Pizzerias and takeaways with unskilled evening staff need an oven that bakes every pizza alike without anyone watching it. We want a gas-fired conveyor pizza oven that stands on the floor under the kitchen's extraction hood and can be rolled out to clean behind it. Food goes in at one end and comes out baked at the other, in either direction. Some dishes need less time and must be able to join the belt part-way. Staff must see the food as it bakes.

It is a middle-priced product: buyers compare prices, but expect ten years of daily use with flour, grease and wet cleaning. We expect to sell 200 a year.

The maker is a catering-equipment firm with sheet-metal cutting, punching, folding, welding, tube work, general machining and a gas test bench. Its suppliers cover castings, plastics, glass, insulation, motors, controls and electronics.

| Need | Target or limit |
|---|---|
| Output, 300 mm pizzas of 450 g, 4 min bake | at least 90 an hour |
| Baking time | 2 to 15 min |
| Baking temperature | up to 320 °C |
| Food height | 80 mm; 60 mm when joining part-way |
| Food spread over the belt | 15 kg |
| Length | at most 2250 mm |
| Depth, everything open | at most 1650 mm |
| Loading height | 650 to 850 mm |
| Mass | at most 300 kg |
| Knock or pull at an outer corner | 200 N, no lasting damage |
| Outer skins, 25 °C kitchen | at most 80 °C |
| Part-way access | one hand, at most 40 N |
| Gas | natural, 20 mbar, 1/2 inch thread, at most 25 kW |
| Electricity | 230 V, 50 Hz, 16 A socket |
| Weekly cleaning inside | no tools |
| Safety | EN 203-1 |

The designer's answer:

**What the kitchen asks, in numbers**

Ninety pizzas an hour at 4 minutes means six in the oven at once. Each takes about 200 kJ, to warm 450 g and drive off some 40 g of water, so the food alone needs 90 × 200 kJ/h = 5 kW. Walls, burnt gas and hot air lost at the open ends come on top. The mechanical cases are 15 kg on the belt, a 200 N knock, a jammed belt, and an uneven floor that leaves two castors carrying everything.

**From belt to floor: the decisions**

1. **Two pizzas abreast.** A single lane needs 6 × 310 = 1860 mm of chamber. With a 60 mm wall and 355 mm of open belt at each end that makes 2690 mm, over the limit. Two lanes need a 650 mm belt. I make the chamber 1130 mm long, which gives 2 × 1130/310 × 15 = 109 pizzas an hour.

2. **Hot-air jets.** Radiant burners above and below the belt would heat an 80 mm dish far harder than a flat pizza, and crumbs would fall on the lower ones. Jets from both sides keep the flame out of the baking chamber. The jet collars leave 91 mm over the belt.

3. **Fan and fire behind the belt.** They take 257 mm between the partition and the chamber's back. At the end of the tunnel that space would stretch the oven from 2028 to 2285 mm. At the back there is depth to spare. The fan draws spent air through 70 slots in the partition, past the flame tube, and throws it into the space that feeds the jets. Two set screws hold the wheel's hub; heat could loosen them, so a screw and washer on the shaft's end keep the wheel on.

4. **Eight tapered air fingers.** Each has 39 nozzles of 11 mm. At 10 m/s the 312 nozzles pass 0.030 m² × 10 m/s = 0.30 m³/s, about 1070 m³/h, which sets the 340 mm fan wheel at 1400 rpm. A finger narrows from 90 to 26 mm toward the front, because less air is left to carry there. Duct, guide plate and nozzle plate are stacked loose, so they lift apart for washing.

5. **A 21 kW fire.** A 3.6 mm injector at 20 mbar passes about 0.59 l/s of gas; at 36 MJ/m³ that is 21 kW. The burner draws its air through a duct from outside the control housing, so the housing's cooling fan does not disturb it. The ignition module is fed only through an air pressure switch and a 400 °C limit thermostat. The spring-shut valve closes when current, flame or air fails. If the module locks out, a lead of its own tells the control board, which shows it on the screen.

6. **A chamber that can grow.** At 400 °C the welded 304 liner grows 565 × 17.5e-6 × 375 = 3.7 mm toward each end. It stands on six narrow feet, with slots that point at the middle of the front pair. Its mouth collars stop 4 mm short of the end panels and slide in glass-fibre rope. Stone wool fills 54 to 59 mm at floor, roof, ends and back; behind the two channels of decision 10 it is about 41 mm, and at the fan motor about 46 mm.

7. **Belt on rods, driven by chain.** The bought wire belt slides on five 6 mm rods over 10 mm cross rods. If all 15 kg sits in the longest bay of 310 mm, each rod sees 30 × 310/4 / 21.2 = 110 MPa. In a row over one cross rod, the same load gives 131 MPa. The rod ends curl down, so a slack belt rides up them. A 12 rpm gearmotor drives through 12 and 15 teeth, and the nine-tooth sprockets move 114.3 mm a turn: 1097 mm/min. At its rated 5 Nm, a jam puts 6.25 Nm on the shaft, or 337 N of belt pull; stalled, the motor can give more, so the control board must limit its current, to a value still to be set. Reversed, the motor runs the belt the other way; the board's circuit for that isn't in the model yet. The idler slides 40 mm in slots to take up the belt.

8. **A drop-down glazed door.** It opens 90 degrees onto a hatch 820 mm wide, with 74 mm clear above the conveyor rail. Two springs pull 105 N each on a 19 mm lever: 4.0 Nm, or 24 N at the handle. The hot back sheet floats on shoulder screws. A perforated guard stands 10 mm off the door's face. The lit window, 603 × 56 mm, starts level with the belt. From 1 m away, an eye 1.6 m above the floor sees no farther in than the belt's front edge, so standing staff can't watch the food. Before release, the door needs a tilted mirror in front of the window that gives them a level view in. The springs leave no room for wool, and the post strips in front of them come to an estimated 80 to 90 K above the room. A 1.5 mm guard therefore stands 10 mm off each strip, open above and below for air. With the strip at 100 K behind it, the guard takes up about 4.6 W/m²K and gives 7 to the room: 100 × 4.6/(4.6 + 7) = 40 K, or 65 °C in a 25 °C kitchen.

9. **Tunnel ends that come away.** Each mouth is 700 × 385 mm, so fingers and conveyor pass through. Insulated closures fill it above and below the belt, held by wing screws. A baffle on each upper closure sets the gap over the belt from 31 to 91 mm.

10. **Controls behind the belt's right end.** There they use length that the conveyor already takes. The chain pulls 275 N on this housing, and half of the 1 mm end panel is opening. Two 44 × 15 × 1.5 mm channels inside the panel therefore carry the housing to base and top cover.

11. **A stand deeper than the body.** It is 1300 mm deep, which carries the castors back under the fan motor. Open 1.5 mm channels are easy to weld and wash; 4 mm gussets take the castors. With 289 kg on two wheels, an even share is 145 kg, and the housing at the right makes the shares uneven: castors rated at 150 kg would be overloaded beyond a 52 to 48 split. These are rated at 200 kg, enough for 69 to 31: 0.69 × 289 = 199 kg. The castor loads must still be weighed on the prototype. The bolts sit 80 × 60 mm apart, so the legs are 112 mm wide to leave room for the heads. The two right-hand castors have brakes.

**Making 200 a year**

- Skins, liner, stand and brackets: 304 sheet of 1 to 4 mm, laser-cut and folded, with inside radii of one thickness and open corners. This needs no press tools of its own.
- Nozzle and guide plates: turret punch, because of their many equal holes; the nozzles' low collars are formed there too.
- Liner, stand, conveyor frame and burner: TIG-welded, the liner before any wool goes in.
- Shafts, sprockets, fan hub, bronze bushes and brass injector: machined from bar.
- Bought: belt, chain, motors, gas controls, sensors, screen, castors, glazing, wool and rope. Clinch nuts, studs and standoffs are hardened, since they must bite into 304.

**Putting it together**

1. Weld the stand and bolt on the castors.
2. Fit the base, then the finished chamber on its feet.
3. Pack floor, ends and back with wool; fit the end panels.
4. Hang the door in the front, fit the front, lay the roof wool and screw down the cover.
5. Fit the back wall with plug, motor and fan wheel, then the motor cowl.
6. Fit housing, burner, sensors, gas train, gearmotor and electrics; test for leaks.
7. Slide in the fingers, fit the lower closures, slide in the conveyor and close the chain. Add guard, upper closures, baffles, shelves and trays.
8. Test earth, flame failure, temperature and belt speed.

**Against the brief**

| Need | Verdict |
|---|---|
| Output | Met on space: 109 an hour; baking quality to be tested |
| Baking time | Short end met: 1130/1097 = 1.03 min; steady running at 15 min to be tested |
| 320 °C | To be tested |
| Food height | Met: 91 mm under raised baffles, 74 mm through the door |
| 15 kg on the belt | Met: spread over the belt, it puts under 25 MPa on a cross rod, against about 110 MPa yield at 320 °C; all of it in a row over one hot cross rod, at 131 MPa, would be too much |
| Length | Met: 2028 mm over switch and tray grip |
| Depth | Met: 1482 mm with the door open, 1505 mm if the rear castors also point backward |
| Loading height | Met: 737 mm |
| Mass | Met: 274 kg |
| 200 N knock | To be tested: the control housing may rack 15 to 28 mm and spring back; the strain on the rigid gas pipe inside has to be worked out first |
| Skins at 80 °C | To be tested. The guards in front of the door springs come to about 65 °C by calculation, where the bare post strips would miss by 25 to 35 K; the guards' own temperature must be measured |
| Door effort | To be tested; 24 N by calculation |
| Food in view | Missed for standing staff, until the door has the mirror of decision 8 |
| Gas | Met: 21 kW, Rp 1/2 inlet |
| Electricity | Met: 450 W, about 2 A |
| Cleaning without tools | Missed in part: trays and upper fingers come out by hand, but the lower fingers wait for the conveyor, whose chain guard has two screws. Before release, the drive shaft needs a coupling that parts by hand, so that chain and guard stay on the housing; the chain wheel then needs its own bearing, and room for both has to be worked out |
| EN 203-1 | To be tested |
| Ten years of daily use | To be tested; the control housing's open vent slots need a splash shield for wet cleaning |
| Middle price | Not costed |

**What I accept, and what the prototype must settle**

- Changing a door spring means taking off cover and front. Its loops work at an estimated 63% of their strength when open and hot; their fatigue over ten years must be calculated, and the spring redrawn if they fall short.
- The air switch trips at 30 Pa and may see only 30 to 40 Pa in a hot oven. Before release it needs a pick-up point with more pressure, or a lower trip that still catches a stopped fan.
- The upper finger ducts may lift 1 mm in their rims until the air is warm.
- The fan wall's lowest sway is estimated at 45 to 70 Hz, against 23 Hz running speed.
- The model doesn't yet have the drive shaft's hand-parted coupling, the chain wheel's own bearing or the door's mirror.

design.py (build123d, millimetres) builds the pieces and their assembly, and ends with product, the parts list, where each made piece names the folder of its shop programs. Part 1 of 4:

FILE: design.py
"""Gas hot-air conveyor pizza oven on a wheeled stand."""
from math import atan, atan2, cos, degrees, pi, radians, sin, sqrt, tan

from build123d import *


SKIN, STOUT, PLATE, HEAVY = 1, 1.5, 3, 4  # sheet gauges; each bend has an inside radius of one gauge
PILOT = 3.2  # for ST4.2 tapping screws, ISO 7049
CLEAR = {3: 3.2, 4: 4.5, 5: 5.5, 6: 6.6, 8: 9}
COARSE = {3: 0.5, 4: 0.7, 5: 0.8, 6: 1, 8: 1.25}
CLINCH = {5: (6.4, 8.7, 2), 8: (10.5, 12.7, 5.5)}  # hole, body, height
FLANGED = {5: (8, 11.8, 5), 6: (10, 14.2, 6), 8: (13, 17.9, 7.7)}  # flats, flange and height of serrated nuts, DIN 6923
HALF_INCH, HALF_INCH_PITCH, HALF_INCH_GRIP = 20.955, 1.814, 13  # pipe thread 1/2, ISO 7-1 and ISO 228
SIDES = (-1, 1)

# Stand and castors
WIDTH, STAND_D, STAND_H = 1250, 1300, 350
HALF = WIDTH / 2
LEG, BAR_H, BAR_W, BEARER_W, GUSSET = 112, 70, 40, 65, 175
CASTOR_H, WHEEL_D, WHEEL_W, TRAIL, SWIVEL, AXLE_D = 155, 125, 34, 38, 20, 12
CASTOR_PLATE, CASTOR_PITCH = (105, 80), (80, 60)
CASTOR_HOLES = [(i * CASTOR_PITCH[0] / 2, j * CASTOR_PITCH[1] / 2) for i in SIDES for j in SIDES]
STUD_X, STUD_YS, STUD_HOLE = 603, (150, 950), 10

# Body; its pieces are drawn about the middle of its lower front edge
DEPTH, HEIGHT, RIM, SKIRT, PLAY = 1080, 528, 54, 2, 0.3
UNDER = HEIGHT - SKIN
FLANGE = 22
RECESS_X, RECESS_D, POST_D = 458, 53, 45
SILL_Z, BROW_Z = (104, 127), (382, 355)  # at the face, and at the back of the door's recess
APRON_X, APRON_Y, APRON_TOP = 447.5, 24, 157  # it covers the chamber's wall below the door
SEAM_X = HALF - 12
POST_TOP_HOLES = [(SEAM_X, 32), (487, 12)]
BROW_TOP_HOLES = [(441, 12)]
END_TOP_HOLES = [(SEAM_X, 860), (SEAM_X, 1020)]
COVER_HOLES = [(s * x, y) for s in SIDES for x, y in POST_TOP_HOLES + BROW_TOP_HOLES + END_TOP_HOLES]
POST_FOOT_HOLES, END_FOOT_HOLES = [(25, 13)], [(90, 13), (560, 13), (1030, 13)]
BACK_ZS = (40, 100, 392, 452)
BACK_HOLES = [(s * SEAM_X, z) for s in SIDES for z in BACK_ZS]

# Chamber
CHAMBER_X, FLOOR_Z, ROOF_Z = 565, 57, 465
GROWTH = 4  # each way along the tunnel at 400 C; the back moves 6, and the front stays put
LINER_Y, LINER_Z, LINER_X = (57, 1022), (FLOOR_Z - FLANGE, ROOF_Z + FLANGE), CHAMBER_X + STOUT
FEET_YS, FOOT_W, FOOT_STUD_X, TOE_X = (100, 560, 980), 70, 586, 600  # the feet's slots all point at the middle of the front pair
FOOT_SPACER, FOOT_SLOT = (8, 0.9, 2), (16.4, 8.4)
FOOT_STUDS = [(s * FOOT_STUD_X, y) for s in SIDES for y in FEET_YS]
ROPE_D, ROPE_GAP = 10, 8  # the collars of mouths and fan slide in packings of rope
TIPS, POCKET, LOOSE = 10, (13, 13), 0.8  # the wool's room for screw tips; it is springy and sits snug, but is drawn with play
FRONT_WOOL_Y, WOOL_BACK = (SKIN + LOOSE, LINER_Y[0] - SKIN - LOOSE), DEPTH - TIPS - LOOSE
HATCH, HATCH_Z = (820, 94), 257
TUNNEL_Y, MOUTH_W, CLOSURE_ZS, CLOSURE_H, CLOSURE_PLAY = 415, 700, (185, 322), 123, 2
MOUTH_Z = (CLOSURE_ZS[0] - CLOSURE_H, CLOSURE_ZS[1] + CLOSURE_H + CLOSURE_PLAY)
MOUTH, COLLAR_L = (MOUTH_W, MOUTH_Z[1] - MOUTH_Z[0]), HALF - SKIN - LINER_X - GROWTH
PARTITION_Y = TUNNEL_Y + MOUTH_W / 2
RETURN_SLOT, RETURN_PITCH, RETURN_COUNT, RETURN_Z = (100, 11), (110, 14), (10, 7), 253
FIRE_BOX_Y, FIRE_BOX_H = (PARTITION_Y + STOUT, 830, 926.5), (148, 240)  # front, knee and back; height at front and back
FAN_Z, INLET_D, INLET_WALL, INLET_L = 246, 220, 2, 17

# Air fingers, drawn as the upper ones lie, about the tip of the nozzle face
FINGER_W, FINGER_PLAY, JET_GAP = 280, 0.5, 76  # four lie side by side on rails, between the closures
FINGER_XS = [(i - 1.5) * (FINGER_W + 2 * FINGER_PLAY) for i in range(4)]
RACK_L, RACK_STOP, RACK_H, RACK_D, LEDGE = 1124, 9, 22, 32, (25, 15)
FINGER_Y = LINER_Y[0] + RACK_STOP + FINGER_PLAY
FINGER_L, FINGER_TIP, FINGER_ROOT, FINGER_LIP = PARTITION_Y - FINGER_PLAY - FINGER_Y, 26, 90, 20
TAPER = degrees(atan((FINGER_ROOT - FINGER_TIP) / FINGER_L))
DUCT_W, DUCT_WINDOW, DUCT_WINDOW_Z = 252, (232, 70), 50
JET_D, JET_COLLAR, JET_FIRST, JET_PITCH, JET_ROWS, JET_COLUMNS = 11, 2, 45, 48, 13, (-94, 0, 94)
JETS = [(x, JET_FIRST + JET_PITCH * (row + k / 3)) for k, x in enumerate(JET_COLUMNS) for row in range(JET_ROWS)]
GUIDE_D, GUIDE_H, GUIDE_Y = 14, 9, (3 * SKIN, FINGER_L)
LOWER_TIP_Z = FAN_Z - JET_GAP - FINGER_TIP - (RACK_D - RACK_STOP - FINGER_PLAY) * tan(radians(TAPER))
RACK_ZS = (LOWER_TIP_Z, CLOSURE_ZS[0], FAN_Z + JET_GAP)  # the conveyor slides on the middle pair of rails
LEDGE_ZS = (FAN_Z - JET_GAP - FINGER_ROOT, FAN_Z + JET_GAP)

# Fan: about 1100 m3/h at 1400 rpm, for jets of 10 m/s
FAN_D, FAN_T, BLADES, BLADE_H, BLADE_ROOT, FAN_ARM, FAN_Y = 340, 2, 7, 48, 95, 26, 1004
HUB_D, HUB_L, HUB_SPIGOT, HUB_SCREW_ZS = 35, 28, 25, (11, 22)
PLUG_W, SHAFT_SLEEVE = 352, (20, 1.5)
FAN_PORT, FAN_COLLAR_L = (PLUG_W + 2 * ROPE_GAP,) * 2, 48
MOTOR_SHAFT, MOTOR_PCD, MOTOR_SPIGOT, MOTOR_FLANGE, MOTOR_L = 14, 130, 110, 8, 215  # flange IEC 71 B5
MOTOR_HOLES = [(MOTOR_PCD / 2 * cos(radians(a)), FAN_Z + MOTOR_PCD / 2 * sin(radians(a))) for a in (45, 135, 225, 315)]
MOTOR_PLATE, MOTOR_Y, BACK_RIB = (260, 304), DEPTH + STOUT + HEAVY, (1190, 60, 55)  # plate and ribs keep the motor's swaying above twice its speed
FAN_SHAFT_L, SHAFT_TAP = MOTOR_Y - FAN_Y + HUB_L, 12  # the shaft's end is tapped M5
COWL_W, COWL_H, COWL_D, COWL_CABLE = 500, 300, 240, (40, -60)
COWL_END_D = COWL_D - HEAVY - 1
COWL_HOLES = [(i * (COWL_W / 2 + 13), FAN_Z + j * 110) for i in SIDES for j in SIDES]
VENT, VENT_PITCH = (60, 6), (75, 14)

# End closures and baffles; drawn as the upper right ones lie, about the edge toward the tunnel
CLOSURE_EAR, CLOSURE_LAP = 28, 10
WING_HOLES = [(s * 265, CLOSURE_H + 18) for s in SIDES]
PANEL_NUT_HOLES = [(TUNNEL_Y + y, edge + s * z) for y, z in WING_HOLES for s, edge in zip(SIDES, CLOSURE_ZS)]
PAN_LIP, PAN_SCREW = 20, 11  # closures and fan plug are pans of wool, screwed on by two lips
CLOSURE_PAN, PLUG_PAN = (MOUTH_W - 2 * CLOSURE_PLAY, CLOSURE_H, HALF - LINER_X), (PLUG_W, PLUG_W, DEPTH - LINER_Y[1])
CLOSURE_HOLES, PLUG_HOLES = [[(i * (length / 2 - PAN_SCREW), j * width / 4) for i in SIDES for j in SIDES] for length, width, _ in (CLOSURE_PAN, PLUG_PAN)]
KNOB_HOLES = [(s * 175, 75) for s in SIDES]
KNOB_THREAD = 10
BAFFLE_W, BAFFLE_TOP, BAFFLE_KNEE, BAFFLE_REACH, BAFFLE_TRAVEL = 660, 125, 36, 58, (-40, 20)

# Door; drawn about the middle of its pivot axis, which lies in its face
PIVOT_Y, PIVOT_Z = 22, 170
DOOR_W, DOOR_Z, DOOR_T, WINDOW_Z, ARM_T = 898, (-10, 182), 26.5, 87, 5
WINDOW, GUARD_WINDOW, GUARD, CORNER_R, GUARD_GAP = (603, 56), (618, 67), (882, 178), 10, 10
PANE, PANE_T, TAPE_T, TAPE_SQUEEZE = (627, 80), 20, 2, 0.5
DOOR_ROPE, DOOR_ROPE_D = (840, 108), 8  # soft and hollow; the springs press it in by 0.5
STANDOFF, SHOULDER, DOOR_SLOT, DOOR_BACK_PLAY = (7.1, 1.55, 25), (5.5, 1.6), (10, 6.2), (2.5, 0.6)  # the hot back sheet floats on shoulder screws, DIN 923
POST_GUARD_X, POST_GUARD_Z, POST_GUARD_LIP = (RECESS_X + 4, 525, 545), (SKIRT, 240), 7.5  # free edge, knee and welded edge
PERF_D, PERF_PITCH, PERF_COUNT, PERF_BLANK = 13, (23.5, 24.3), (18, 3), (13, 1)  # counts from the middle hole
GUARD_HOLES = [(i * PERF_COUNT[0] * PERF_PITCH[0], WINDOW_Z + j * PERF_COUNT[1] * PERF_PITCH[1]) for i in (-1, 0, 1) for j in SIDES]
HANDLE_D, HANDLE_WALL, HANDLE_AT, PLUG_L = 20, 2.5, (-67, 153), 14
HANDLE_L, PLUG_D = DOOR_W - 2 * PLATE, HANDLE_D - 2 * HANDLE_WALL - 0.2
CRANK, SLEEVE_D, SLEEVE_BORE, SLEEVE_L, SLEEVE_RIM, SLEEVE_PLAY = 22, 8, 5.2, 30, (12, 1.5), 0.25
PIVOT_SLEEVE_L = 8  # the spring swings past its end
CRANK_ANGLE = -30  # the springs have their longer lever when the door is shut
CRANK_AT = (CRANK * cos(radians(CRANK_ANGLE)), CRANK * sin(radians(CRANK_ANGLE)))
ANCHOR_AT = (CRANK_AT[0], -150)
SPRING_D, SPRING_WIRE, SPRING_COILS, SPRING_FREE = 20, 2.8, 31, 119
SPRING_L = CRANK_AT[1] - ANCHOR_AT[1] + SLEEVE_D + SPRING_WIRE  # its loops hang on the sleeves

# Conveyor; drawn about its middle, at the height of the shafts
FRAME_L, FRAME_W, RAIL_Z, RAIL_LIPS = 1960, 690, (-24, 21), (10, 18)
SHAFT_Z = CLOSURE_ZS[0] - RAIL_Z[0]
INSIDE = FRAME_W / 2 - STOUT
BELT_W, BELT_PITCH, BELT_WIRE, BELT_BAYS, BELT_RUN, TEETH = 650, 12.7, 1.6, 9, 145, 9
BELT_R = BELT_PITCH / 2 / sin(pi / TEETH)
DRIVE_X = 941
IDLER_X = DRIVE_X - BELT_RUN * BELT_PITCH
SLOT_XS, SIGHT_D = ((-931, -859), (909, 959)), 7
RAIL_VENT, RAIL_VENT_XS = (60, 16), (-470, -350, -190, -70, 70, 190, 350, 470)  # for the spent air
SHAFT_D, SHAFT_PLAY, SHAFT_FLAT, FLAT_W = 16, 0.08, 7, 12
BUSH_D, BUSH_L, BUSH_PCD, BUSH_ANGLES = 36, 10, 27, (0, 180, 135, 315)
BUSH_HOLES = [(BUSH_PCD / 2 * cos(radians(a)), BUSH_PCD / 2 * sin(radians(a))) for a in BUSH_ANGLES]
SPROCKET_D, SPROCKET_W, SPROCKET_HUB, SPROCKET_L, NOTCH_D, GRUB_Z = 41, 16, 30, 30, 7, 23
NOTCH_R = BELT_R - BELT_WIRE / 2 + NOTCH_D / 2 - 0.1
SPROCKET_YS = (INSIDE - BUSH_L - 0.5 - SPROCKET_L, 136)
CROSS_D, CROSS_XS, GLIDE_D, GLIDE_X, GLIDE_YS = 10, (-790, -540, -270, 0, 270, 540, 850), 6, (-805, 865), (-287, -144, 0, 144, 287)
GLIDE_DIP, GLIDE_R = 75, 9  # the rods' ends curl down, so that a slack belt rides up them and meets no cut edge
GLIDE_Z = BELT_R - BELT_WIRE / 2 - GLIDE_D / 2
TIE, TIE_XS = (30, 3), (-780, -270, 270, 820)  # three more rods lie on them and carry the returning belt
RETURN_TOP = RAIL_Z[0] + STOUT + TIE[1] + GLIDE_D
RETURN_RISE, RETURN_RAMP = RETURN_TOP + BELT_WIRE / 2 + BELT_R, 75
STRAP, STRAP_FLAT, STRAP_XS = (32, 3.5), 14, (645, 825, 963)  # bent like skis, so that the conveyor slides out over them
RUNNER, TRAY_X, TRAY_H = (11, 16), (HALF + STOUT + CLOSURE_PLAY, FRAME_L / 2), 9  # the runners' inner ends locate the frame lengthwise
TRAY_L, TRAY_GRIP = TRAY_X[1] - TRAY_X[0], (200, 22, 14)
SHELF_W, SHELF_LIP, SHELF_HOLES = 650, (17, 7), [(s * 285, -7) for s in SIDES]
RIB = (42, 24)
CHAIN_PITCH, CHAIN_LINKS, CHAIN_TEETH, CHAIN_Y, CHAIN_RISE = 9.525, 36, (15, 12), 357, 40  # ISO 606 06B
CHAIN_RS = [n * CHAIN_PITCH / 2 / pi for n in CHAIN_TEETH]
CHAIN_SPAN = (CHAIN_LINKS - sum(CHAIN_TEETH) / 2) * CHAIN_PITCH / 2
GEAR_X, GEAR_Z = DRIVE_X - CHAIN_SPAN * cos(radians(CHAIN_RISE)), SHAFT_Z + CHAIN_SPAN * sin(radians(CHAIN_RISE))
CHAIN_HUB, CHAIN_GRUB = 16, 9
IDLER_SPAN, DRIVE_SPAN = (0.5 - INSIDE, INSIDE - 0.5), (0.5 - INSIDE, CHAIN_Y + CHAIN_HUB + 1)
IDLER_FLATS = sorted(s * (y + GRUB_Z) for y in SPROCKET_YS for s in SIDES)
DRIVE_FLATS = IDLER_FLATS + [CHAIN_Y + CHAIN_GRUB]
GEAR_HOLES, GEAR_SHAFT = [(i * 28, j * 28) for i in SIDES for j in SIDES], 10

# Control housing; drawn in the body's coordinates
BOX_X, BOX_Y, BOX_Z, BOX_FLANGE, BOX_WING, BOX_RETURN, BOX_LAP = 1021, 790, 80, 30, 60, 41, 17
BOX_FRONT, BOX_BACK = BOX_Y + SKIN, DEPTH - SKIN
BOX_EDGE = BOX_X - 3
BOX_YS, BOX_ZS = (BOX_FRONT + 20, BOX_BACK - BOX_WING + 10), (110, 280, 445)
BOX_FRONT_HOLES, BOX_BACK_HOLES = [[(y, z) for z in BOX_ZS] for y in BOX_YS]
UPRIGHT_D, UPRIGHT_Y, UPRIGHT_Z = 15, (-31, 13), (FLANGE + 2 * SKIRT, UNDER - 2 * SKIN)  # a channel behind each row of these screws
BOX_FLOOR_HOLES = [(x, BOX_BACK - 14) for x in (690, 980)]
SIDE_FRONT_HOLES, SIDE_BACK_HOLES = [(1000, 130)], [(1000, 130), (1000, 440)]
LID_HOLES = [(680, 505), (980, 505)]
CHAIN_BOX_X, CHAIN_BOX_Z, CHAIN_BOX_D = (715, 977), (176, 328), 28
CHAIN_BOX_HOLES = [(CHAIN_BOX_X[0] - 12, z) for z in (255, 310)]

# Gas train
GAS_Y, GAS_Z = 860, 210
BURNER_D, BURNER_WALL, BURNER_X = 50, 1.5, (430, 651.5)
FLAME_TUBE_D, FLAME_TUBE_X, FLAME_BRACKET_XS = 100, (130, 470), (200, 440)
BURNER_FLANGE, PORT, PORT_Z, PORT_X = (72, 130), (60, 90), -13, CHAMBER_X - 6
BURNER_HOLES = [(i * 24, PORT_Z + j * 55) for i in SIDES for j in SIDES]
ELECTRODE_Z, ELECTRODE_TIP, ELECTRODE_DROP, ELECTRODE_HOLES = -36, -19, 7.5, [(s * 16, -40) for s in SIDES]  # it is drawn out under the valve
AIR_DUCT, AIR_DUCT_Y, THROAT_D = (30, 60), (-35, 230), 32  # the burner breathes from outside the housing; the throat passes half of the air that it burns
AIR_DUCT_X = BURNER_X[1] + AIR_DUCT[0] / 2
INJECTOR_BORE, INJECTOR_L, INJECTOR_LEAD, INJECTOR_FLATS, INJECTOR_NOSE = 3.6, 35, 1.3, 25, (14, 12)  # 21 kW of natural gas at 20 mbar
INJECTOR_NECK, INJECTOR_WAY = (21, 25, 17.5), (5, 9)  # thread relief: from, to, diameter; orifice length and the bore behind it
VALVE_X, VALVE_W, VALVE_HOLES = (682, 792), 70, [(712, 0), (762, 0)]
BRACKET_HOLES = [(x, VALVE_W / 2 + 17) for x, _ in VALVE_HOLES]  # valve and bracket come out together, to free the burner
PIPE_D, PIPE_WALL, PIPE_R, PIPE_X, PIPE_END, COCK_L = 18, 1.5, 50, 900, 1115, 64
COUPLING_SEAT, COUPLING_L = 14, 32  # from the port's face to the pipe's end, and to the end of the nut; DIN 2353, 18 L
WASHER = (26, 2.5, 1.5)  # DIN 7603; the injector's parallel G 1/2 seals on it
INJECTOR_X = VALVE_X[0] - WASHER[2] - INJECTOR_NECK[0]
FLAME_PORTS, FLAME_RS, FLAME_WEB = 6, (7, 22), 3
PIPE_FLANGE, PIPE_PITCH = (70, 40), 54
PIPE_RUN, PIPE_LEG = PIPE_X - VALVE_X[1] - COUPLING_SEAT, PIPE_END - GAS_Y

# Electrical units: place, size and screw pitch
LAMP_AT, PROBE_AT, LIMIT_AT, AIR_AT, EARS = (GAS_Y, 310), (965, 400), (965, 330), (965, 140), 26  # the lamp shines on the belt through the return slots
STEMS = {LAMP_AT: 32, PROBE_AT: 6, LIMIT_AT: 8, AIR_AT: 6}
PORT_AT, GASKET_Y, GASKET_Z, GASKET_T = (GAS_Y, GAS_Z + PORT_Z), (805, 1000), (110, 430), 3
RIGHT_NUT_HOLES = [(GAS_Y + y, GAS_Z + z) for y, z in BURNER_HOLES]
STEM_HOLES = [(y + s * EARS, z) for y, z in STEMS for s in SIDES]
UNITS = {
    "Power supply": ((915, 320), (130, 98, 30), 80),
    "Ignition module": ((740, 310), (100, 60, 35), 80),
    "Fan relay": ((725, 235), (58, 45, 25), 48),
    "Terminal block": ((770, 160), (60, 30, 25), 48),
}
COOLER, COOLER_T, COOLER_AT, COOLER_SLOTS = 120, 38, (735, 412), (6, 9, 5)
COOLER_HOLES = [(i * 52.5, j * 52.5) for i in SIDES for j in SIDES]
BOARD, BOARD_T, BOARD_AT, BOARD_GAP = (130, 90), 1.6, (905, 440), 8.5
BOARD_HOLES = [(i * (BOARD[0] / 2 - 5), j * (BOARD[1] / 2 - 5)) for i in (-1, 0, 1) for j in SIDES]
POLE_PITCH, POLE_Y = 5.08, 38
TERMINALS = {  # first pole and edge of the board; the poles of the upper edge count toward -x
    "fan relay": (-49, -1), "gas": (-35, -1), "lamp": (-21, -1), "lock-out": (-9, -1), "coil": (14, -1), "supply": (28, -1), "motor": (42, -1),
    "cooling": (-42, 1), "probe": (-18, 1), "hall": (21, 1), "screen": (50, 1),
}
GLANDS, GLAND_D, EARTH_AT = [(745, 122), (708, 160)], 20, (830, 125)
SCREEN, SCREEN_WINDOW, SCREEN_AT, SCREEN_PITCH = (200, 130, 25), (156, 88), (925, 385), 184
SWITCH, SWITCH_AT = (22.2, 30.2), (925, 280)
CORD_D, CORD_AT, PLUG_R, LOOM_Y = 9, (735, 1135), 18.5, 1015  # cord 3 x 1.5 mm2, plug CEE 7/7

PIZZA_D, PIZZA_X, PIZZA_RUN = 300, -470, 1250

X, Y, Z = Vector(1, 0, 0), Vector(0, 1, 0), Vector(0, 0, 1)
CUT = Mode.SUBTRACT


# ---- Features

def across(way, at=0):
    """The sketch plane square to X, Y or Z; its axes are the other two, in that order."""
    return Plane.YZ.offset(at) if way is X else Plane.XZ.offset(-at) if way is Y else Plane.XY.offset(at)


def prism(sketch, way, start, end, mode=Mode.ADD):
    extrude(across(way, start) * sketch.sketch, end - start, dir=way, mode=mode)


def block(xs, ys, zs, mode=Mode.ADD):
    with Locations(tuple(sum(span) / 2 for span in (xs, ys, zs))):
        Box(*[abs(b - a) for a, b in (xs, ys, zs)], mode=mode)


def rounds(way, d, start, end, centres=((0, 0),), mode=Mode.ADD):
    with BuildSketch() as sketch:
        with Locations(*centres):
            Circle(d / 2)
    prism(sketch, way, start, end, mode)


def holes(way, d, centres=((0, 0),), span=(-1500, 1500)):
    rounds(way, d, *span, centres, CUT)

def windows(way, size, centres, r=0, span=(-1500, 1500), mode=CUT):
    with BuildSketch() as sketch:
        with Locations(*centres):
            RectangleRounded(*size, r) if r else Rectangle(*size)
    prism(sketch, way, *span, mode)


def slots(way, length, width, centres, angle=0):
    with BuildSketch() as sketch:
        with Locations(*centres):
            SlotOverall(length, width, rotation=angle)
    prism(sketch, way, -1500, 1500, CUT)


def fold(way, span, t, *corners):
    """Bent sheet: one face runs through the corners, and the metal lies to its left."""
    face = [Vector(*c) for c in corners]
    left = [Z.cross(b - a).normalized() for a, b in zip(face, face[1:])]
    turns = list(zip(left[:1] + left, left + left[-1:]))
    back = [p + (a + b) * t / (1 + a.dot(b)) for p, (a, b) in zip(face, turns)]
    with BuildSketch() as section:
        Polygon(*face, *back[::-1], align=None)
        for p, q, (a, b) in list(zip(face, back, turns))[1:-1]:
            outer, inner = (p, q) if a.cross(b).Z > 0 else (q, p)
            fillet(section.vertices().sort_by_distance(outer)[0], 2 * t)
            fillet(section.vertices().sort_by_distance(inner)[0], t)
    prism(section, way, *span)


def turned(*profile, mode=Mode.ADD):
    """A body of revolution about z from its (radius, z) corners."""
    with BuildSketch(Plane.XZ) as half:
        Polygon(*profile, align=None)
    revolve(half.sketch, Axis.Z, mode=mode)

def hexagon(flats, way, start, end, centre=(0, 0)):
    with BuildSketch() as sketch:
        with Locations(centre):
            RegularPolygon(flats / 2, 6, major_radius=False)
    prism(sketch, way, start, end)


def both(a, less=0):
    return -a + less, a - less


def within(a, b, less):
    return a + less, b - less


def mirrored(points):
    return [(s * a, b) for s in SIDES for a, b in points]


def moved(points, by):
    return [(a + by[0], b + by[1]) for a, b in points]


def pair(centre, pitch):
    return moved([(-pitch / 2, 0), (pitch / 2, 0)], centre)


def grown(size, more):
    return [side + 2 * more for side in size]


def grille(columns, rows, centre=(0, 0), pitch=VENT_PITCH):
    return moved([tuple(at.position)[:2] for at in GridLocations(*pitch, columns, rows).local_locations], centre)


def round_grille(d, width, pitch, rows, centre):
    """Slots through y that fill a circle, on both sides of a rib."""
    with BuildSketch() as sketch:
        for v in (i * pitch for i in range(-rows, rows + 1)):
            reach = sqrt(((d - width) / 2) ** 2 - v ** 2) + width / 2
            with Locations(*pair((centre[0], centre[1] + v), reach + 2)):
                SlotOverall(reach - 2, width)
    prism(sketch, Y, -1500, 1500, CUT)


def handed(part, side):
    return part if side > 0 else part.mirror(Plane.YZ)


# ---- Stand

def make_leg():
    with BuildPart() as p:
        fold(Z, (0, STAND_H), STOUT, (BAR_W, LEG), (0, LEG), (0, 0), (LEG, 0), (LEG, BAR_W))
    return p.part


def make_long_bar(length=WIDTH - 2 * LEG, top=BAR_W):
    with BuildPart() as p:
        fold(X, both(length / 2), STOUT, (top, BAR_H), (0, BAR_H), (0, 0), (BAR_W, 0))
    return p.part


def make_side_bar():
    return make_long_bar(STAND_D - 2 * LEG)


def make_bearer(side):
    with BuildPart() as p:
        add(make_long_bar(STAND_D - 2 * LEG, BEARER_W))
        holes(Z, STUD_HOLE, [(side * (y - STAND_D / 2), HALF - STUD_X) for y in STUD_YS], (BAR_H / 2, BAR_H))
    return p.part


def make_gusset():
    with BuildPart() as p:
        with BuildSketch():
            Polygon((0, 0), (GUSSET, 0), (GUSSET, BAR_W), (BAR_W, GUSSET), (0, GUSSET), align=None)
            fillet(vertices(), 3)
        extrude(amount=-HEAVY)
        holes(Z, CLEAR[8], moved(CASTOR_HOLES, (LEG / 2, LEG / 2)))
    return p.part


def make_castor_plate():
    with BuildPart() as p:
        windows(Z, CASTOR_PLATE, [(0, 0)], 8, (-3, 0), Mode.ADD)
        turned((0, -3), (31, -3), (31, -16), (12, -16), (12, -24), (16, -24), (16, -26), (0, -26))
        holes(Z, CLEAR[8], CASTOR_HOLES)
    return p.part


def make_castor_fork(braked=False):
    axle = (-TRAIL, WHEEL_D / 2 - CASTOR_H)
    with BuildPart() as p:
        with BuildSketch() as cheek:
            Polygon((30, -20), (-26, -20), (axle[0] - 12, axle[1] - 10), (axle[0] + 10, axle[1] - 12), (26, -52), align=None)
            fillet(vertices().sort_by(Axis.Y)[:3], 9)
        for s in SIDES:
            prism(cheek, X, s * (WHEEL_W / 2 + 3.5), s * (WHEEL_W / 2 + 6.5))
            hexagon(14, X, s * (WHEEL_W / 2 + 6.5), s * (WHEEL_W / 2 + 12), axle)
        rounds(Z, 66, -23.9, -16.1)
        holes(Z, 24.2, span=(-30, 0))
        rounds(X, AXLE_D, *both(WHEEL_W / 2 + 6), [axle])
        if braked:
            with BuildSketch() as pedal:
                Polygon((-24, -20), (-52, -21), (-88, -35), (-88, -40), (-50, -27), (-24, -26), align=None)
            prism(pedal, X, -23, 23)
            block(both(10), (-72, -55), (-28, -21))
    return p.part


def make_wheel():
    r, w, bore = WHEEL_D / 2, WHEEL_W / 2, AXLE_D / 2 + 0.1
    half = [(bore, w + 3), (15, w + 3), (18, 8), (r - 16, 8), (r - 12, w), (r - 1, w)]
    with BuildPart() as p:
        with BuildSketch(Plane.XZ):
            Polygon(*[(a, -b) for a, b in half], (r, 0), *half[::-1], align=None)
            fillet(vertices().filter_by_position(Axis.X, r - 2, r - 0.5), 7)
        revolve(axis=Axis.Z)
    return p.part


# ---- Outer skins

def make_base():
    x, back, top = HALF - SKIN, DEPTH - SKIN, FLANGE + SKIRT
    with BuildPart() as p:
        fold(Y, (SKIN + 1.5, back - 2 * STOUT), STOUT, (-x, top), (-x, 0), (x, 0), (x, top))
        fold(X, both(x, 2 * STOUT), STOUT, (DEPTH / 2, 0), (back, 0), (back, top))
        holes(X, PILOT, POST_FOOT_HOLES + END_FOOT_HOLES)
        holes(Z, 6, [(s * STUD_X, y) for s in SIDES for y in STUD_YS] + FOOT_STUDS)
    return p.part


def hinge_cuts(width):
    """The pivot's hole, and the arc in which the crank pin runs; its ends stop the door."""
    short = degrees(SLEEVE_PLAY / CRANK)
    with BuildSketch() as sketch:
        Circle(width / 2)
        with BuildLine(mode=Mode.PRIVATE) as path:
            CenterArc((0, 0), CRANK, CRANK_ANGLE + short, 90 - 2 * short)
        SlotArc(path.edge(), width + 2 * SLEEVE_PLAY)
    return sketch


def make_post(side):
    with BuildPart() as p:
        fold(Z, (SKIRT, UNDER - 2 * SKIN), SKIN, (RECESS_X, RECESS_D), (RECESS_X, 0), (HALF, 0), (HALF, POST_D))
        fold(X, within(RECESS_X, HALF, 2 * SKIN), SKIN, (POST_D, UNDER), (0, UNDER), (0, BROW_Z[0]))
        holes(Z, PILOT, POST_TOP_HOLES)
        holes(X, CLEAR[4], POST_FOOT_HOLES, (SEAM_X, HALF))
        holes(X, CLEAR[5], moved([ANCHOR_AT], (PIVOT_Y, PIVOT_Z)), (0, SEAM_X))
        extrude(Pos(0, PIVOT_Y, PIVOT_Z) * Plane.YZ.location * hinge_cuts(SLEEVE_D + 2).sketch, SEAM_X, mode=CUT)
    return handed(p.part, side)


def make_sill_panel():
    with BuildPart() as p:
        fold(X, both(RECESS_X), SKIN, (RECESS_D, SILL_Z[1]), (APRON_Y - 2, SILL_Z[1]), (0, SILL_Z[0]), (0, SKIRT))
    return p.part


def make_apron():
    with BuildPart() as p:
        fold(Z, (SILL_Z[1], APRON_TOP - 2 * SKIN), SKIN, (-APRON_X, RECESS_D), (-APRON_X, APRON_Y), (APRON_X, APRON_Y), (APRON_X, RECESS_D))
        fold(X, both(APRON_X, 2 * SKIN), SKIN, (RECESS_D, APRON_TOP), (APRON_Y, APRON_TOP), (APRON_Y, SILL_Z[1]))
    return p.part


def make_brow_panel():
    with BuildPart() as p:
        fold(X, both(RECESS_X), SKIN, (FLANGE, UNDER), (0, UNDER), (0, BROW_Z[0]), (RECESS_D, BROW_Z[1]))
        holes(Z, PILOT, mirrored(BROW_TOP_HOLES), (UNDER - SKIN, UNDER))
    return p.part


def mouth(more=0, span=(-1500, 1500)):
    windows(X, grown(MOUTH, more), [(TUNNEL_Y, sum(MOUTH_Z) / 2)], 0, span)


def ports(round_sleeve, round_stems, r=3):
    """The ways through the right end wall for burner, lamp and sensors."""
    windows(X, grown(PORT, round_sleeve), [PORT_AT], r)
    for at, d in STEMS.items():
        holes(X, d + 2 * round_stems, [at])


def make_end_panel(side):
    with BuildPart() as p:
        fold(Z, (SKIRT, UNDER - 2 * SKIN), SKIN, (HALF, POST_D + 0.5), (HALF, DEPTH), (HALF - FLANGE, DEPTH))
        fold(Y, (POST_D + 0.5, DEPTH - 2 * SKIN), SKIN, (HALF, ROOF_Z), (HALF, UNDER), (HALF - FLANGE, UNDER))
        mouth()
        holes(X, CLEAR[4], END_FOOT_HOLES)
        holes(X, CLINCH[5][0], PANEL_NUT_HOLES)
        holes(Y, CLINCH[5][0], [(SEAM_X, z) for z in BACK_ZS])
        holes(Z, PILOT, END_TOP_HOLES)
        if side > 0:
            ports(-STOUT, 0.5, STOUT)
            holes(X, CLINCH[5][0], RIGHT_NUT_HOLES)
            holes(X, CLINCH[5][0], BOX_FRONT_HOLES + BOX_BACK_HOLES)  # pins in these locate the uprights for welding
            holes(X, PILOT, STEM_HOLES)
    return handed(p.part, side)


def make_upright():
    """Inside the right end panel, it takes the housing's weight and the chain's pull to base and top cover"""
    front, back = UPRIGHT_Y
    with BuildPart() as p:
        fold(Z, UPRIGHT_Z, STOUT, (-UPRIGHT_D, front), (0, front), (0, back), (-UPRIGHT_D, back))
        holes(X, CLINCH[5][0], [(0, z) for z in BOX_ZS])
    return p.part


def make_top_cover():
    out, low = SKIN + PLAY, HEIGHT - RIM
    x, front, back = HALF + out, -out, DEPTH + out
    with BuildPart() as p:
        fold(Y, within(front, back, 2 * SKIN), SKIN, (x, low), (x, HEIGHT), (-x, HEIGHT), (-x, low))
        fold(X, both(x, 2 * SKIN), SKIN, (back, low), (back, HEIGHT), (front, HEIGHT), (front, low))
        holes(Z, CLEAR[4], COVER_HOLES)
    return p.part


# ---- Chamber

def make_liner_deck():
    with BuildPart() as p:
        fold(Y, both((LINER_Y[1] - LINER_Y[0]) / 2), SKIN, (-CHAMBER_X, FLANGE), (-CHAMBER_X, 0), (CHAMBER_X, 0), (CHAMBER_X, FLANGE))
    return p.part


def make_liner_end(side):
    with BuildPart() as p:
        block((CHAMBER_X, LINER_X), LINER_Y, LINER_Z)
        mouth()
        if side > 0:
            ports(GROWTH + 2, GROWTH + 2)
        for y in FEET_YS:  # narrow feet let little heat into the base
            fold(Y, (y - FOOT_W / 2, y + FOOT_W / 2), STOUT, (CHAMBER_X, LINER_Z[0]), (CHAMBER_X, STOUT), (TOE_X, STOUT))
            outward = atan2(y - FEET_YS[0], FOOT_STUD_X)
            slots(Z, *FOOT_SLOT, [(FOOT_STUD_X - 3 * cos(outward), y - 3 * sin(outward))], degrees(outward))
    return handed(p.part, side)


def make_liner_front():
    with BuildPart() as p:
        block(both(LINER_X), (LINER_Y[0] - SKIN, LINER_Y[0]), (FLOOR_Z - SKIN, LINER_Z[1]))
        windows(Y, HATCH, [(0, HATCH_Z)], CORNER_R)
    return p.part


def make_liner_back():
    with BuildPart() as p:
        block(both(LINER_X), (LINER_Y[1], LINER_Y[1] + SKIN), LINER_Z)
        windows(Y, FAN_PORT, [(0, FAN_Z)])
    return p.part


def make_collar(opening, length):
    """Two of these line an opening."""
    y, z = [side / 2 + SKIN for side in opening]
    with BuildPart() as p:
        fold(X, both(length / 2), SKIN, (-y, z - SKIN), (-y, -z), (y - SKIN, -z))
    return p.part


def make_mouth_collar():
    return make_collar(MOUTH, COLLAR_L)


def make_fan_collar():
    return make_collar(FAN_PORT, FAN_COLLAR_L)


def make_box_tube(size, length):
    with BuildPart() as p:
        windows(Z, size, [(0, 0)], 2 * STOUT, (0, length), Mode.ADD)
        windows(Z, grown(size, -STOUT), [(0, 0)], STOUT)
    return p.part


def make_port_sleeve():
    return make_box_tube(PORT, HALF - SKIN - PORT_X)


def make_port_gasket():
    with BuildPart() as p:
        block((LINER_X, LINER_X + GASKET_T), GASKET_Y, GASKET_Z)
        ports(0, 0)
    return p.part


def make_partition():
    with BuildPart() as p:
        block(both(CHAMBER_X), (PARTITION_Y, PARTITION_Y + STOUT), (FLOOR_Z, ROOF_Z))
        windows(Y, RETURN_SLOT, grille(*RETURN_COUNT, (0, RETURN_Z), RETURN_PITCH), 3)  # they keep fingers and foil from burner and fan
        windows(Y, DUCT_WINDOW, [(x, FAN_Z + s * (JET_GAP + DUCT_WINDOW_Z)) for x in FINGER_XS for s in SIDES], 3)
    return p.part


def make_fire_box():
    """Inside it the spent air passes the flame tube on its way to the fan; outside, it parts the fan's air between the upper and lower fingers."""
    (front, knee, back), (low, high) = FIRE_BOX_Y, FIRE_BOX_H
    half = [(front, low / 2), (knee, high / 2), (back, high / 2)]
    with BuildPart() as p:
        fold(X, both(CHAMBER_X), STOUT, *[(y, FAN_Z - z) for y, z in half], *[(y, FAN_Z + z) for y, z in half[::-1]])
        holes(Y, INLET_D - 2 * INLET_WALL, [(0, FAN_Z)], (back - STOUT, back))
    return p.part


def make_inlet_ring():
    with BuildPart() as p:
        rounds(Z, INLET_D, 0, INLET_L)
        holes(Z, INLET_D - 2 * INLET_WALL)
    return p.part


def make_finger_rack():
    with BuildPart() as p:
        fold(X, both(RACK_L / 2), SKIN, (RACK_D, 0), (RACK_STOP, 0), (RACK_STOP, RACK_H), (0, RACK_H))
    return p.part


def make_finger_ledge():
    with BuildPart() as p:
        fold(X, both(RACK_L / 2), SKIN, (0, -LEDGE[1]), (0, 0), (-LEDGE[0], 0))
    return p.part


def make_nozzle_plate():
    """Guide plate and duct lie loose in its rim."""
    x = FINGER_W / 2
    with BuildPart() as p:
        fold(Y, (2 * SKIN, FINGER_L), SKIN, (-x, FINGER_LIP), (-x, 0), (x, 0), (x, FINGER_LIP))
        fold(X, both(x, 2 * SKIN), SKIN, (0, FINGER_TIP), (0, 0), (FINGER_L, 0))
        rounds(Z, JET_D + SKIN, -JET_COLLAR, 0, JETS)
        holes(Z, JET_D, JETS)
    return p.part


def make_guide_plate():
    x = FINGER_W / 2 - 2 * SKIN - PLAY
    with BuildPart() as p:
        fold(Y, GUIDE_Y, SKIN, (x, 0), (x, GUIDE_H), (-x, GUIDE_H), (-x, 0))
        holes(Z, GUIDE_D, JETS)
    return p.part


def make_finger_duct():
    x, rim, foot = DUCT_W / 2, FINGER_W / 2 - 2 * SKIN, SKIN + GUIDE_H
    slope = Plane((0, 0, FINGER_TIP), x_dir=X, z_dir=(0, -sin(radians(TAPER)), cos(radians(TAPER))))
    with BuildPart() as channel:
        fold(Y, (-FINGER_TIP, FINGER_L + FINGER_TIP), SKIN, (x, -FINGER_ROOT), (x, 0), (-x, 0), (-x, -FINGER_ROOT))
    with BuildPart() as p:
        add(slope * channel.part)
        split(bisect_by=Plane.XY.offset(foot + 3 * SKIN))
        fold(Y, (0, FINGER_L), SKIN, (x - SKIN, foot + 3 * SKIN), (x - SKIN, foot), (rim, foot))
        mirror(about=Plane.YZ)
        block(both(FINGER_W), (2 * SKIN, FINGER_L), (0, FINGER_L), Mode.INTERSECT)
    return p.part


# ---- Back wall and fan

def make_back_panel():
    with BuildPart() as p:
        block(both(HALF), (DEPTH, DEPTH + STOUT), (SKIRT, HEIGHT - RIM - 0.5))
        holes(Y, CLEAR[5], BACK_HOLES)
        holes(Y, PILOT, COWL_HOLES)
        holes(Y, CLEAR[5], moved(PLUG_HOLES, (0, FAN_Z)))
        holes(Y, MOTOR_PCD + 20, [(0, FAN_Z)])
    return p.part


def make_back_rib():
    length, high, deep = BACK_RIB
    with BuildPart() as p:
        fold(X, both(length / 2), STOUT, (0, -high / 2), (deep, -high / 2), (deep, high / 2), (0, high / 2))
    return p.part


def make_motor_plate():
    with BuildPart() as p:
        windows(Y, MOTOR_PLATE, [(0, FAN_Z)], 3, (DEPTH + STOUT, MOTOR_Y), Mode.ADD)
        holes(Y, CLINCH[8][0], MOTOR_HOLES)
        holes(Y, MOTOR_SPIGOT + 0.5, [(0, FAN_Z)])
    return p.part


def make_pan(length, width, deep):
    x, y = length / 2, width / 2
    with BuildPart() as p:
        fold(Y, both(y, 2 * SKIN), SKIN, (PAN_LIP - x, deep), (-x, deep), (-x, 0), (x, 0), (x, deep), (x - PAN_LIP, deep))
        fold(X, both(x, 2 * SKIN), SKIN, (-y, deep), (-y, 0), (y, 0), (y, deep))
    return p.part


def make_back_plug():
    """It shuts the opening through which the fan wheel comes out."""
    with BuildPart() as p:
        add(make_pan(*PLUG_PAN))
        holes(Z, CLINCH[5][0], PLUG_HOLES, (SKIN, DEPTH))
        holes(Z, SHAFT_SLEEVE[0] - 2 * SHAFT_SLEEVE[1])
    return p.part


def make_shaft_sleeve():
    return make_tube(*SHAFT_SLEEVE, DEPTH - LINER_Y[1] - SKIN)


def make_fan_wheel():
    """With hub and shroud it is balanced to G6.3 after welding"""
    side = FAN_ARM / 2
    with BuildPart() as arm:
        fold(X, (BLADE_ROOT, FAN_D / 2), FAN_T, (-side, 0), (side + 2 * FAN_T, 0), (side + 2 * FAN_T, BLADE_H))
        block((0, BLADE_ROOT), both(side), (0, FAN_T))
    with BuildPart() as p:
        rounds(Z, BLADE_ROOT * 1.2, 0, FAN_T)
        with PolarLocations(0, BLADES):
            add(arm.part)
        holes(Z, HUB_SPIGOT + 0.2)
    return p.part


def make_fan_shroud():
    """The front ring leads the air through the blades, and ties their free edges."""
    with BuildPart() as p:
        rounds(Z, FAN_D + 2 * FAN_T, BLADE_H, BLADE_H + FAN_T)
        holes(Z, INLET_D - 2 * INLET_WALL)
    return p.part


def make_fan_hub():
    with BuildPart() as p:
        turned((MOTOR_SHAFT / 2, 0), (HUB_SPIGOT / 2, 0), (HUB_SPIGOT / 2, FAN_T), (HUB_D / 2, FAN_T), (HUB_D / 2, HUB_L), (MOTOR_SHAFT / 2, HUB_L))
        holes(Y, 6, [(0, z) for z in HUB_SCREW_ZS], (0, HUB_D))
    return p.part


def make_hub_washer():
    """Screwed to the shaft's end, it keeps the hub on if the set screws loosen."""
    return make_tube(HUB_SPIGOT, (HUB_SPIGOT - CLEAR[5]) / 2, PLATE)


def make_fan_motor():
    with BuildPart() as p:
        bore, spigot = MOTOR_SHAFT / 2 + 0.05, MOTOR_SPIGOT / 2
        turned((0, 40), (bore, 40), (bore, -3.5), (spigot, -3.5), (spigot, 0), (80, 0), (80, MOTOR_FLANGE), (52, MOTOR_FLANGE), (52, 45), (68, 55), (68, MOTOR_L - 10), (58, MOTOR_L), (0, MOTOR_L))
        block((-105, -60), both(35), (70, 140))
        holes(Z, 10, moved(MOTOR_HOLES, (0, -FAN_Z)), (0, MOTOR_FLANGE))
    return p.part

def make_motor_shaft(d, length, flat, tap=0):
    with BuildPart() as p:
        rounds(Z, d - 0.02, -length, 39.9)
        block(both(d), (d / 2 - 1, d), (-length, flat - length), CUT)
        if tap:
            holes(Z, tap, span=(-length, SHAFT_TAP - length))
    return p.part


def make_motor_cowl():
    x, ear = COWL_W / 2, COWL_W / 2 + FLANGE + 2
    with BuildPart() as p:
        fold(Z, both(COWL_H / 2), SKIN, (ear, SKIN), (x, SKIN), (x, COWL_D), (-x, COWL_D), (-x, SKIN), (-ear, SKIN))
        holes(Y, CLEAR[4], moved(COWL_HOLES, (0, -FAN_Z)))
        slots(Y, *VENT, grille(3, 11))
        holes(X, GLAND_D + 0.2, [COWL_CABLE], (0, COWL_W))
    return p.part


def make_cowl_end():
    with BuildPart() as p:
        windows(Z, (COWL_W, COWL_END_D), [(0, 0)], 2 * SKIN, both(SKIN / 2), Mode.ADD)
        slots(Z, *VENT, grille(3, 5))
    return p.part

# ---- End closures and baffles

def make_closure_pan():
    with BuildPart() as p:
        add(make_pan(*CLOSURE_PAN))
        holes(Z, PILOT, CLOSURE_HOLES, (SKIN, HALF))
    return p.part


def make_closure_plate(upper):
    y = MOUTH_W / 2 + CLOSURE_LAP
    with BuildPart() as p:
        block((0, STOUT), both(y), (0, CLOSURE_H + CLOSURE_EAR))
        holes(X, CLEAR[5], WING_HOLES)
        holes(X, CLEAR[4], moved(CLOSURE_HOLES, (0, CLOSURE_H / 2)))
        if upper:
            holes(X, CLINCH[5][0], KNOB_HOLES)
            for s in SIDES:  # legs hold the conveyor down against the chain's pull
                block((0, STOUT), (s * (BAFFLE_W / 2 + 2), s * y), (SHAFT_Z + RAIL_Z[1] + CLOSURE_PLAY - CLOSURE_ZS[1], 0))
        else:
            for s in SIDES:  # horns locate the conveyor sideways
                block((0, STOUT), (s * (FRAME_W / 2 + 1.5), s * y), (-8, 0))
    return p.part


def make_baffle():
    y, length = BAFFLE_W / 2, BAFFLE_REACH / cos(radians(45))
    slope = Plane((SKIN, 0, BAFFLE_KNEE), x_dir=(1, 0, -1), z_dir=(1, 0, 1))
    with BuildPart() as hood:
        fold(X, (3 * SKIN, length), SKIN, (y, -length / 2), (y, 0), (-y, 0), (-y, -length / 2))
        with BuildSketch() as waste:
            Polygon((3 * SKIN, -3 * SKIN), (3 * SKIN, -length), (length, -length), (length, -3 * SKIN), (length / 2 + 1.5, -length / 2 - 1.5), align=None)
        prism(waste, Y, -BAFFLE_W, BAFFLE_W, CUT)
    with BuildPart() as p:
        fold(Y, both(y, 2 * SKIN), SKIN, (SKIN + BAFFLE_REACH, BAFFLE_KNEE - BAFFLE_REACH), (SKIN, BAFFLE_KNEE), (SKIN, BAFFLE_TOP))
        add(slope * hood.part)
        windows(X, (170, 60), mirrored([(y, BAFFLE_TOP)]))  # room for the wing screws
        slots(X, BAFFLE_TRAVEL[1] - BAFFLE_TRAVEL[0] + CLEAR[5], CLEAR[5], moved(KNOB_HOLES, (0, -sum(BAFFLE_TRAVEL) / 2)), 90)
    return p.part


# ---- Door

def make_door_pan():
    x, (low, high) = DOOR_W / 2, DOOR_Z
    with BuildPart() as p:
        fold(Z, within(low, high, 2 * STOUT), STOUT, (-x, DOOR_T), (-x, 0), (x, 0), (x, DOOR_T))
        fold(X, both(x, 2 * STOUT), STOUT, (DOOR_T, high), (0, high), (0, low), (DOOR_T, low))
        windows(Y, WINDOW, [(0, WINDOW_Z)], CORNER_R)
        holes(Y, STANDOFF[0], GUARD_HOLES)
    return p.part


def make_door_back():
    with BuildPart() as p:
        block(both(DOOR_W / 2, STOUT + DOOR_BACK_PLAY[0]), (DOOR_T - SKIN, DOOR_T), within(*DOOR_Z, STOUT + DOOR_BACK_PLAY[1]))
        windows(Y, WINDOW, [(0, WINDOW_Z)], CORNER_R)
        holes(Y, DOOR_SLOT[1], [(x, z) for x, z in GUARD_HOLES if not x])
        slots(Y, *DOOR_SLOT, [(x, z) for x, z in GUARD_HOLES if x])
    return p.part


def make_door_guard():
    (nx, nz), (bx, bz) = PERF_COUNT, PERF_BLANK
    grid = [(i * PERF_PITCH[0], WINDOW_Z + j * PERF_PITCH[1]) for i in range(-nx, nx + 1) for j in range(-nz, nz + 1) if abs(i) > bx or abs(j) > bz]
    with BuildPart() as p:
        windows(Y, GUARD, [(0, WINDOW_Z)], CORNER_R, (-GUARD_GAP - STOUT, -GUARD_GAP), Mode.ADD)
        windows(Y, GUARD_WINDOW, [(0, WINDOW_Z)], CORNER_R)
        holes(Y, PERF_D, [c for c in grid if c not in GUARD_HOLES])
        holes(Y, CLEAR[4], GUARD_HOLES)
    return p.part


def make_post_guard():
    """It stands off the hot strip in front of a door spring, and is welded on where wool lies behind the post"""
    (edge, knee, end), face = POST_GUARD_X, -GUARD_GAP - STOUT
    with BuildPart() as p:
        fold(Z, both((POST_GUARD_Z[1] - POST_GUARD_Z[0]) / 2), STOUT, (edge, face + POST_GUARD_LIP), (edge, face), (knee, face), (knee, -STOUT), (end, -STOUT))
    return p.part


def make_door_arm(tapped=True):
    with BuildPart() as p:
        with BuildSketch(Plane.YZ):
            with Locations((0, DOOR_Z[0])):
                Rectangle(DOOR_T - 4, HANDLE_AT[1] + HANDLE_D / 2 - DOOR_Z[0], align=Align.MIN)
            SlotCenterPoint((CRANK_AT[0] / 2, CRANK_AT[1] / 2), CRANK_AT, 16)
            SlotCenterPoint((HANDLE_AT[0] / 2, HANDLE_AT[1]), HANDLE_AT, HANDLE_D)
        extrude(amount=ARM_T / 2, both=True)
        if tapped:
            holes(X, 5, [(0, 0), CRANK_AT])
        holes(X, CLEAR[6], [HANDLE_AT])
    return p.part


def make_hinge_plate():
    with BuildPart() as p:
        with BuildSketch(Plane.YZ):
            with Locations((6.5, -7)):
                RectangleRounded(49, 70, 3)
            add(hinge_cuts(SLEEVE_D + SLEEVE_PLAY).sketch, mode=CUT)
        extrude(amount=PLATE / 2, both=True)
    return p.part


def make_anchor_plate():
    with BuildPart() as p:
        windows(X, (22, 60), [(0, 15)], 3, both(PLATE / 2), Mode.ADD)
        holes(X, CLEAR[5])
    return p.part


def make_hinge_sleeve(length=SLEEVE_L):
    bore, (rim, t) = SLEEVE_BORE / 2, SLEEVE_RIM
    with BuildPart() as p:
        turned((bore, 0), (SLEEVE_D / 2, 0), (SLEEVE_D / 2, length - t), (rim / 2, length - t), (rim / 2, length), (bore, length))
    return p.part


def make_tube(d, wall, length):
    with BuildPart() as p:
        rounds(Z, d, 0, length)
        holes(Z, d - 2 * wall)
    return p.part


def make_handle():
    return make_tube(HANDLE_D, HANDLE_WALL, HANDLE_L)


def make_handle_plug():
    r = HANDLE_D / 2
    with BuildPart() as p:
        turned((3, 0), (r, 0), (r, PLATE), (PLUG_D / 2, PLATE), (PLUG_D / 2, PLUG_L), (3, PLUG_L))
    return p.part


def make_door_spring():
    eye = (SLEEVE_D + SPRING_WIRE) / 2
    with BuildPart() as p:
        add(make_tube(SPRING_D, SPRING_WIRE, SPRING_L))
        holes(Y, SLEEVE_D, [(0, eye), (0, SPRING_L - eye)])
    return p.part


def make_frame(outer, inner, t):
    """Pane, tape or rope, lying from y = 0."""
    with BuildPart() as p:
        windows(Y, outer, [(0, 0)], 4, (0, t), Mode.ADD)
        if inner:
            windows(Y, inner, [(0, 0)], 2)
    return p.part


def make_rope(inner, d=ROPE_D):
    return make_frame(grown(inner, d), inner, d)


# ---- Conveyor

def make_conveyor_rail(side):
    """Side -1 is the front rail; the drive shaft passes through the rear one."""
    low, high = RAIL_Z
    with BuildPart() as p:
        fold(X, both(FRAME_L / 2), STOUT, (RAIL_LIPS[0], high), (0, high), (0, low), (RAIL_LIPS[1], low))
        for start, end in SLOT_XS:
            slots(Y, end - start, CLEAR[4], [((start + end) / 2, 0)])
        holes(Y, CLEAR[4], moved(BUSH_HOLES[2:], (DRIVE_X, 0)))
        windows(Y, RAIL_VENT, [(x, 0) for x in RAIL_VENT_XS])
        windows(Y, (2 * STOUT, 6 * STOUT), zip(TIE_XS[1:3], RAIL_Z))  # staggered notches part each lip into two lengths; a tie bar bridges the lower one
        holes(Y, SIGHT_D if side < 0 else SHAFT_D + 1, [(DRIVE_X, 0)])
    return p.part if side < 0 else p.part.mirror(Plane.XZ)


def make_end_rail():
    low, high = within(*RAIL_Z, STOUT)
    with BuildPart() as p:
        fold(Y, both(INSIDE, STOUT), STOUT, (-RAIL_LIPS[0], low), (0, low), (0, high), (-RAIL_LIPS[0], high))
        holes(X, CLINCH[5][0], SHELF_HOLES)
    return p.part


def make_end_rib():
    with BuildPart() as p:
        windows(Y, RIB, [(-RIB[0] / 2, 0)], 0, both(PLATE / 2), Mode.ADD)
    return p.part


def make_end_shelf():
    top = RAIL_Z[1] - 1
    with BuildPart() as p:
        fold(Y, both(SHELF_W / 2), SKIN, (SHELF_LIP[0], top - SHELF_LIP[1]), (0, top), (0, RAIL_Z[0] + 3))
        holes(X, CLEAR[5], SHELF_HOLES)
    return p.part


def make_rod(d, length):
    with BuildPart() as p:
        rounds(Z, d, *both(length / 2))
    return p.part


def make_cross_rod():
    return make_rod(CROSS_D, 2 * INSIDE)


def make_glide_rod():
    knee = (GLIDE_X[1] - GLIDE_X[0]) / 2
    with BuildPart() as p:
        with BuildLine(Plane.XZ) as path:
            Line((-knee, 0), (knee, 0))
            for s in SIDES:
                JernArc((s * knee, 0), (s, 0), GLIDE_R, -s * GLIDE_DIP)
        with BuildSketch(Plane(path.wire() @ 0, z_dir=path.wire() % 0)):
            Circle(GLIDE_D / 2)
        sweep(path=path.wire())
    return p.part


def make_tie_bar():
    with BuildPart() as p:
        Box(TIE[0], 2 * (INSIDE - STOUT), TIE[1])
    return p.part


def make_tray_strap():
    x, flat, low = STRAP[0] / 2, STRAP_FLAT / 2, -STRAP[1]
    with BuildPart() as p:
        fold(Y, both(INSIDE, STOUT), STOUT, (-x, -STOUT), (-flat, low), (flat, low), (x, -STOUT))
    return p.part


def make_tray_runner():
    with BuildPart() as p:
        fold(X, both(TRAY_L / 2), SKIN, (0, 0), (0, -RUNNER[0]), (RUNNER[1], -RUNNER[0]))
    return p.part


def make_crumb_tray():
    x, y = TRAY_L / 2, INSIDE - STOUT - SKIN - 1.5
    with BuildPart() as p:
        fold(Y, both(y, 2 * SKIN), SKIN, (-x, TRAY_H), (-x, 0), (x, 0), (x, TRAY_H))
        fold(X, both(x, 2 * SKIN), SKIN, (-y, TRAY_H), (-y, 0), (y, 0), (y, TRAY_H))
    return p.part


def make_tray_grip():
    wide, out, down = TRAY_GRIP
    with BuildPart() as p:
        fold(Y, both(wide / 2), STOUT, (out, -down), (out, 0), (0, 0))
    return p.part


def make_bush():
    with BuildPart() as p:
        rounds(Z, BUSH_D, 0, BUSH_L)
        holes(Z, SHAFT_D)
        holes(Z, 4, BUSH_HOLES)
    return p.part
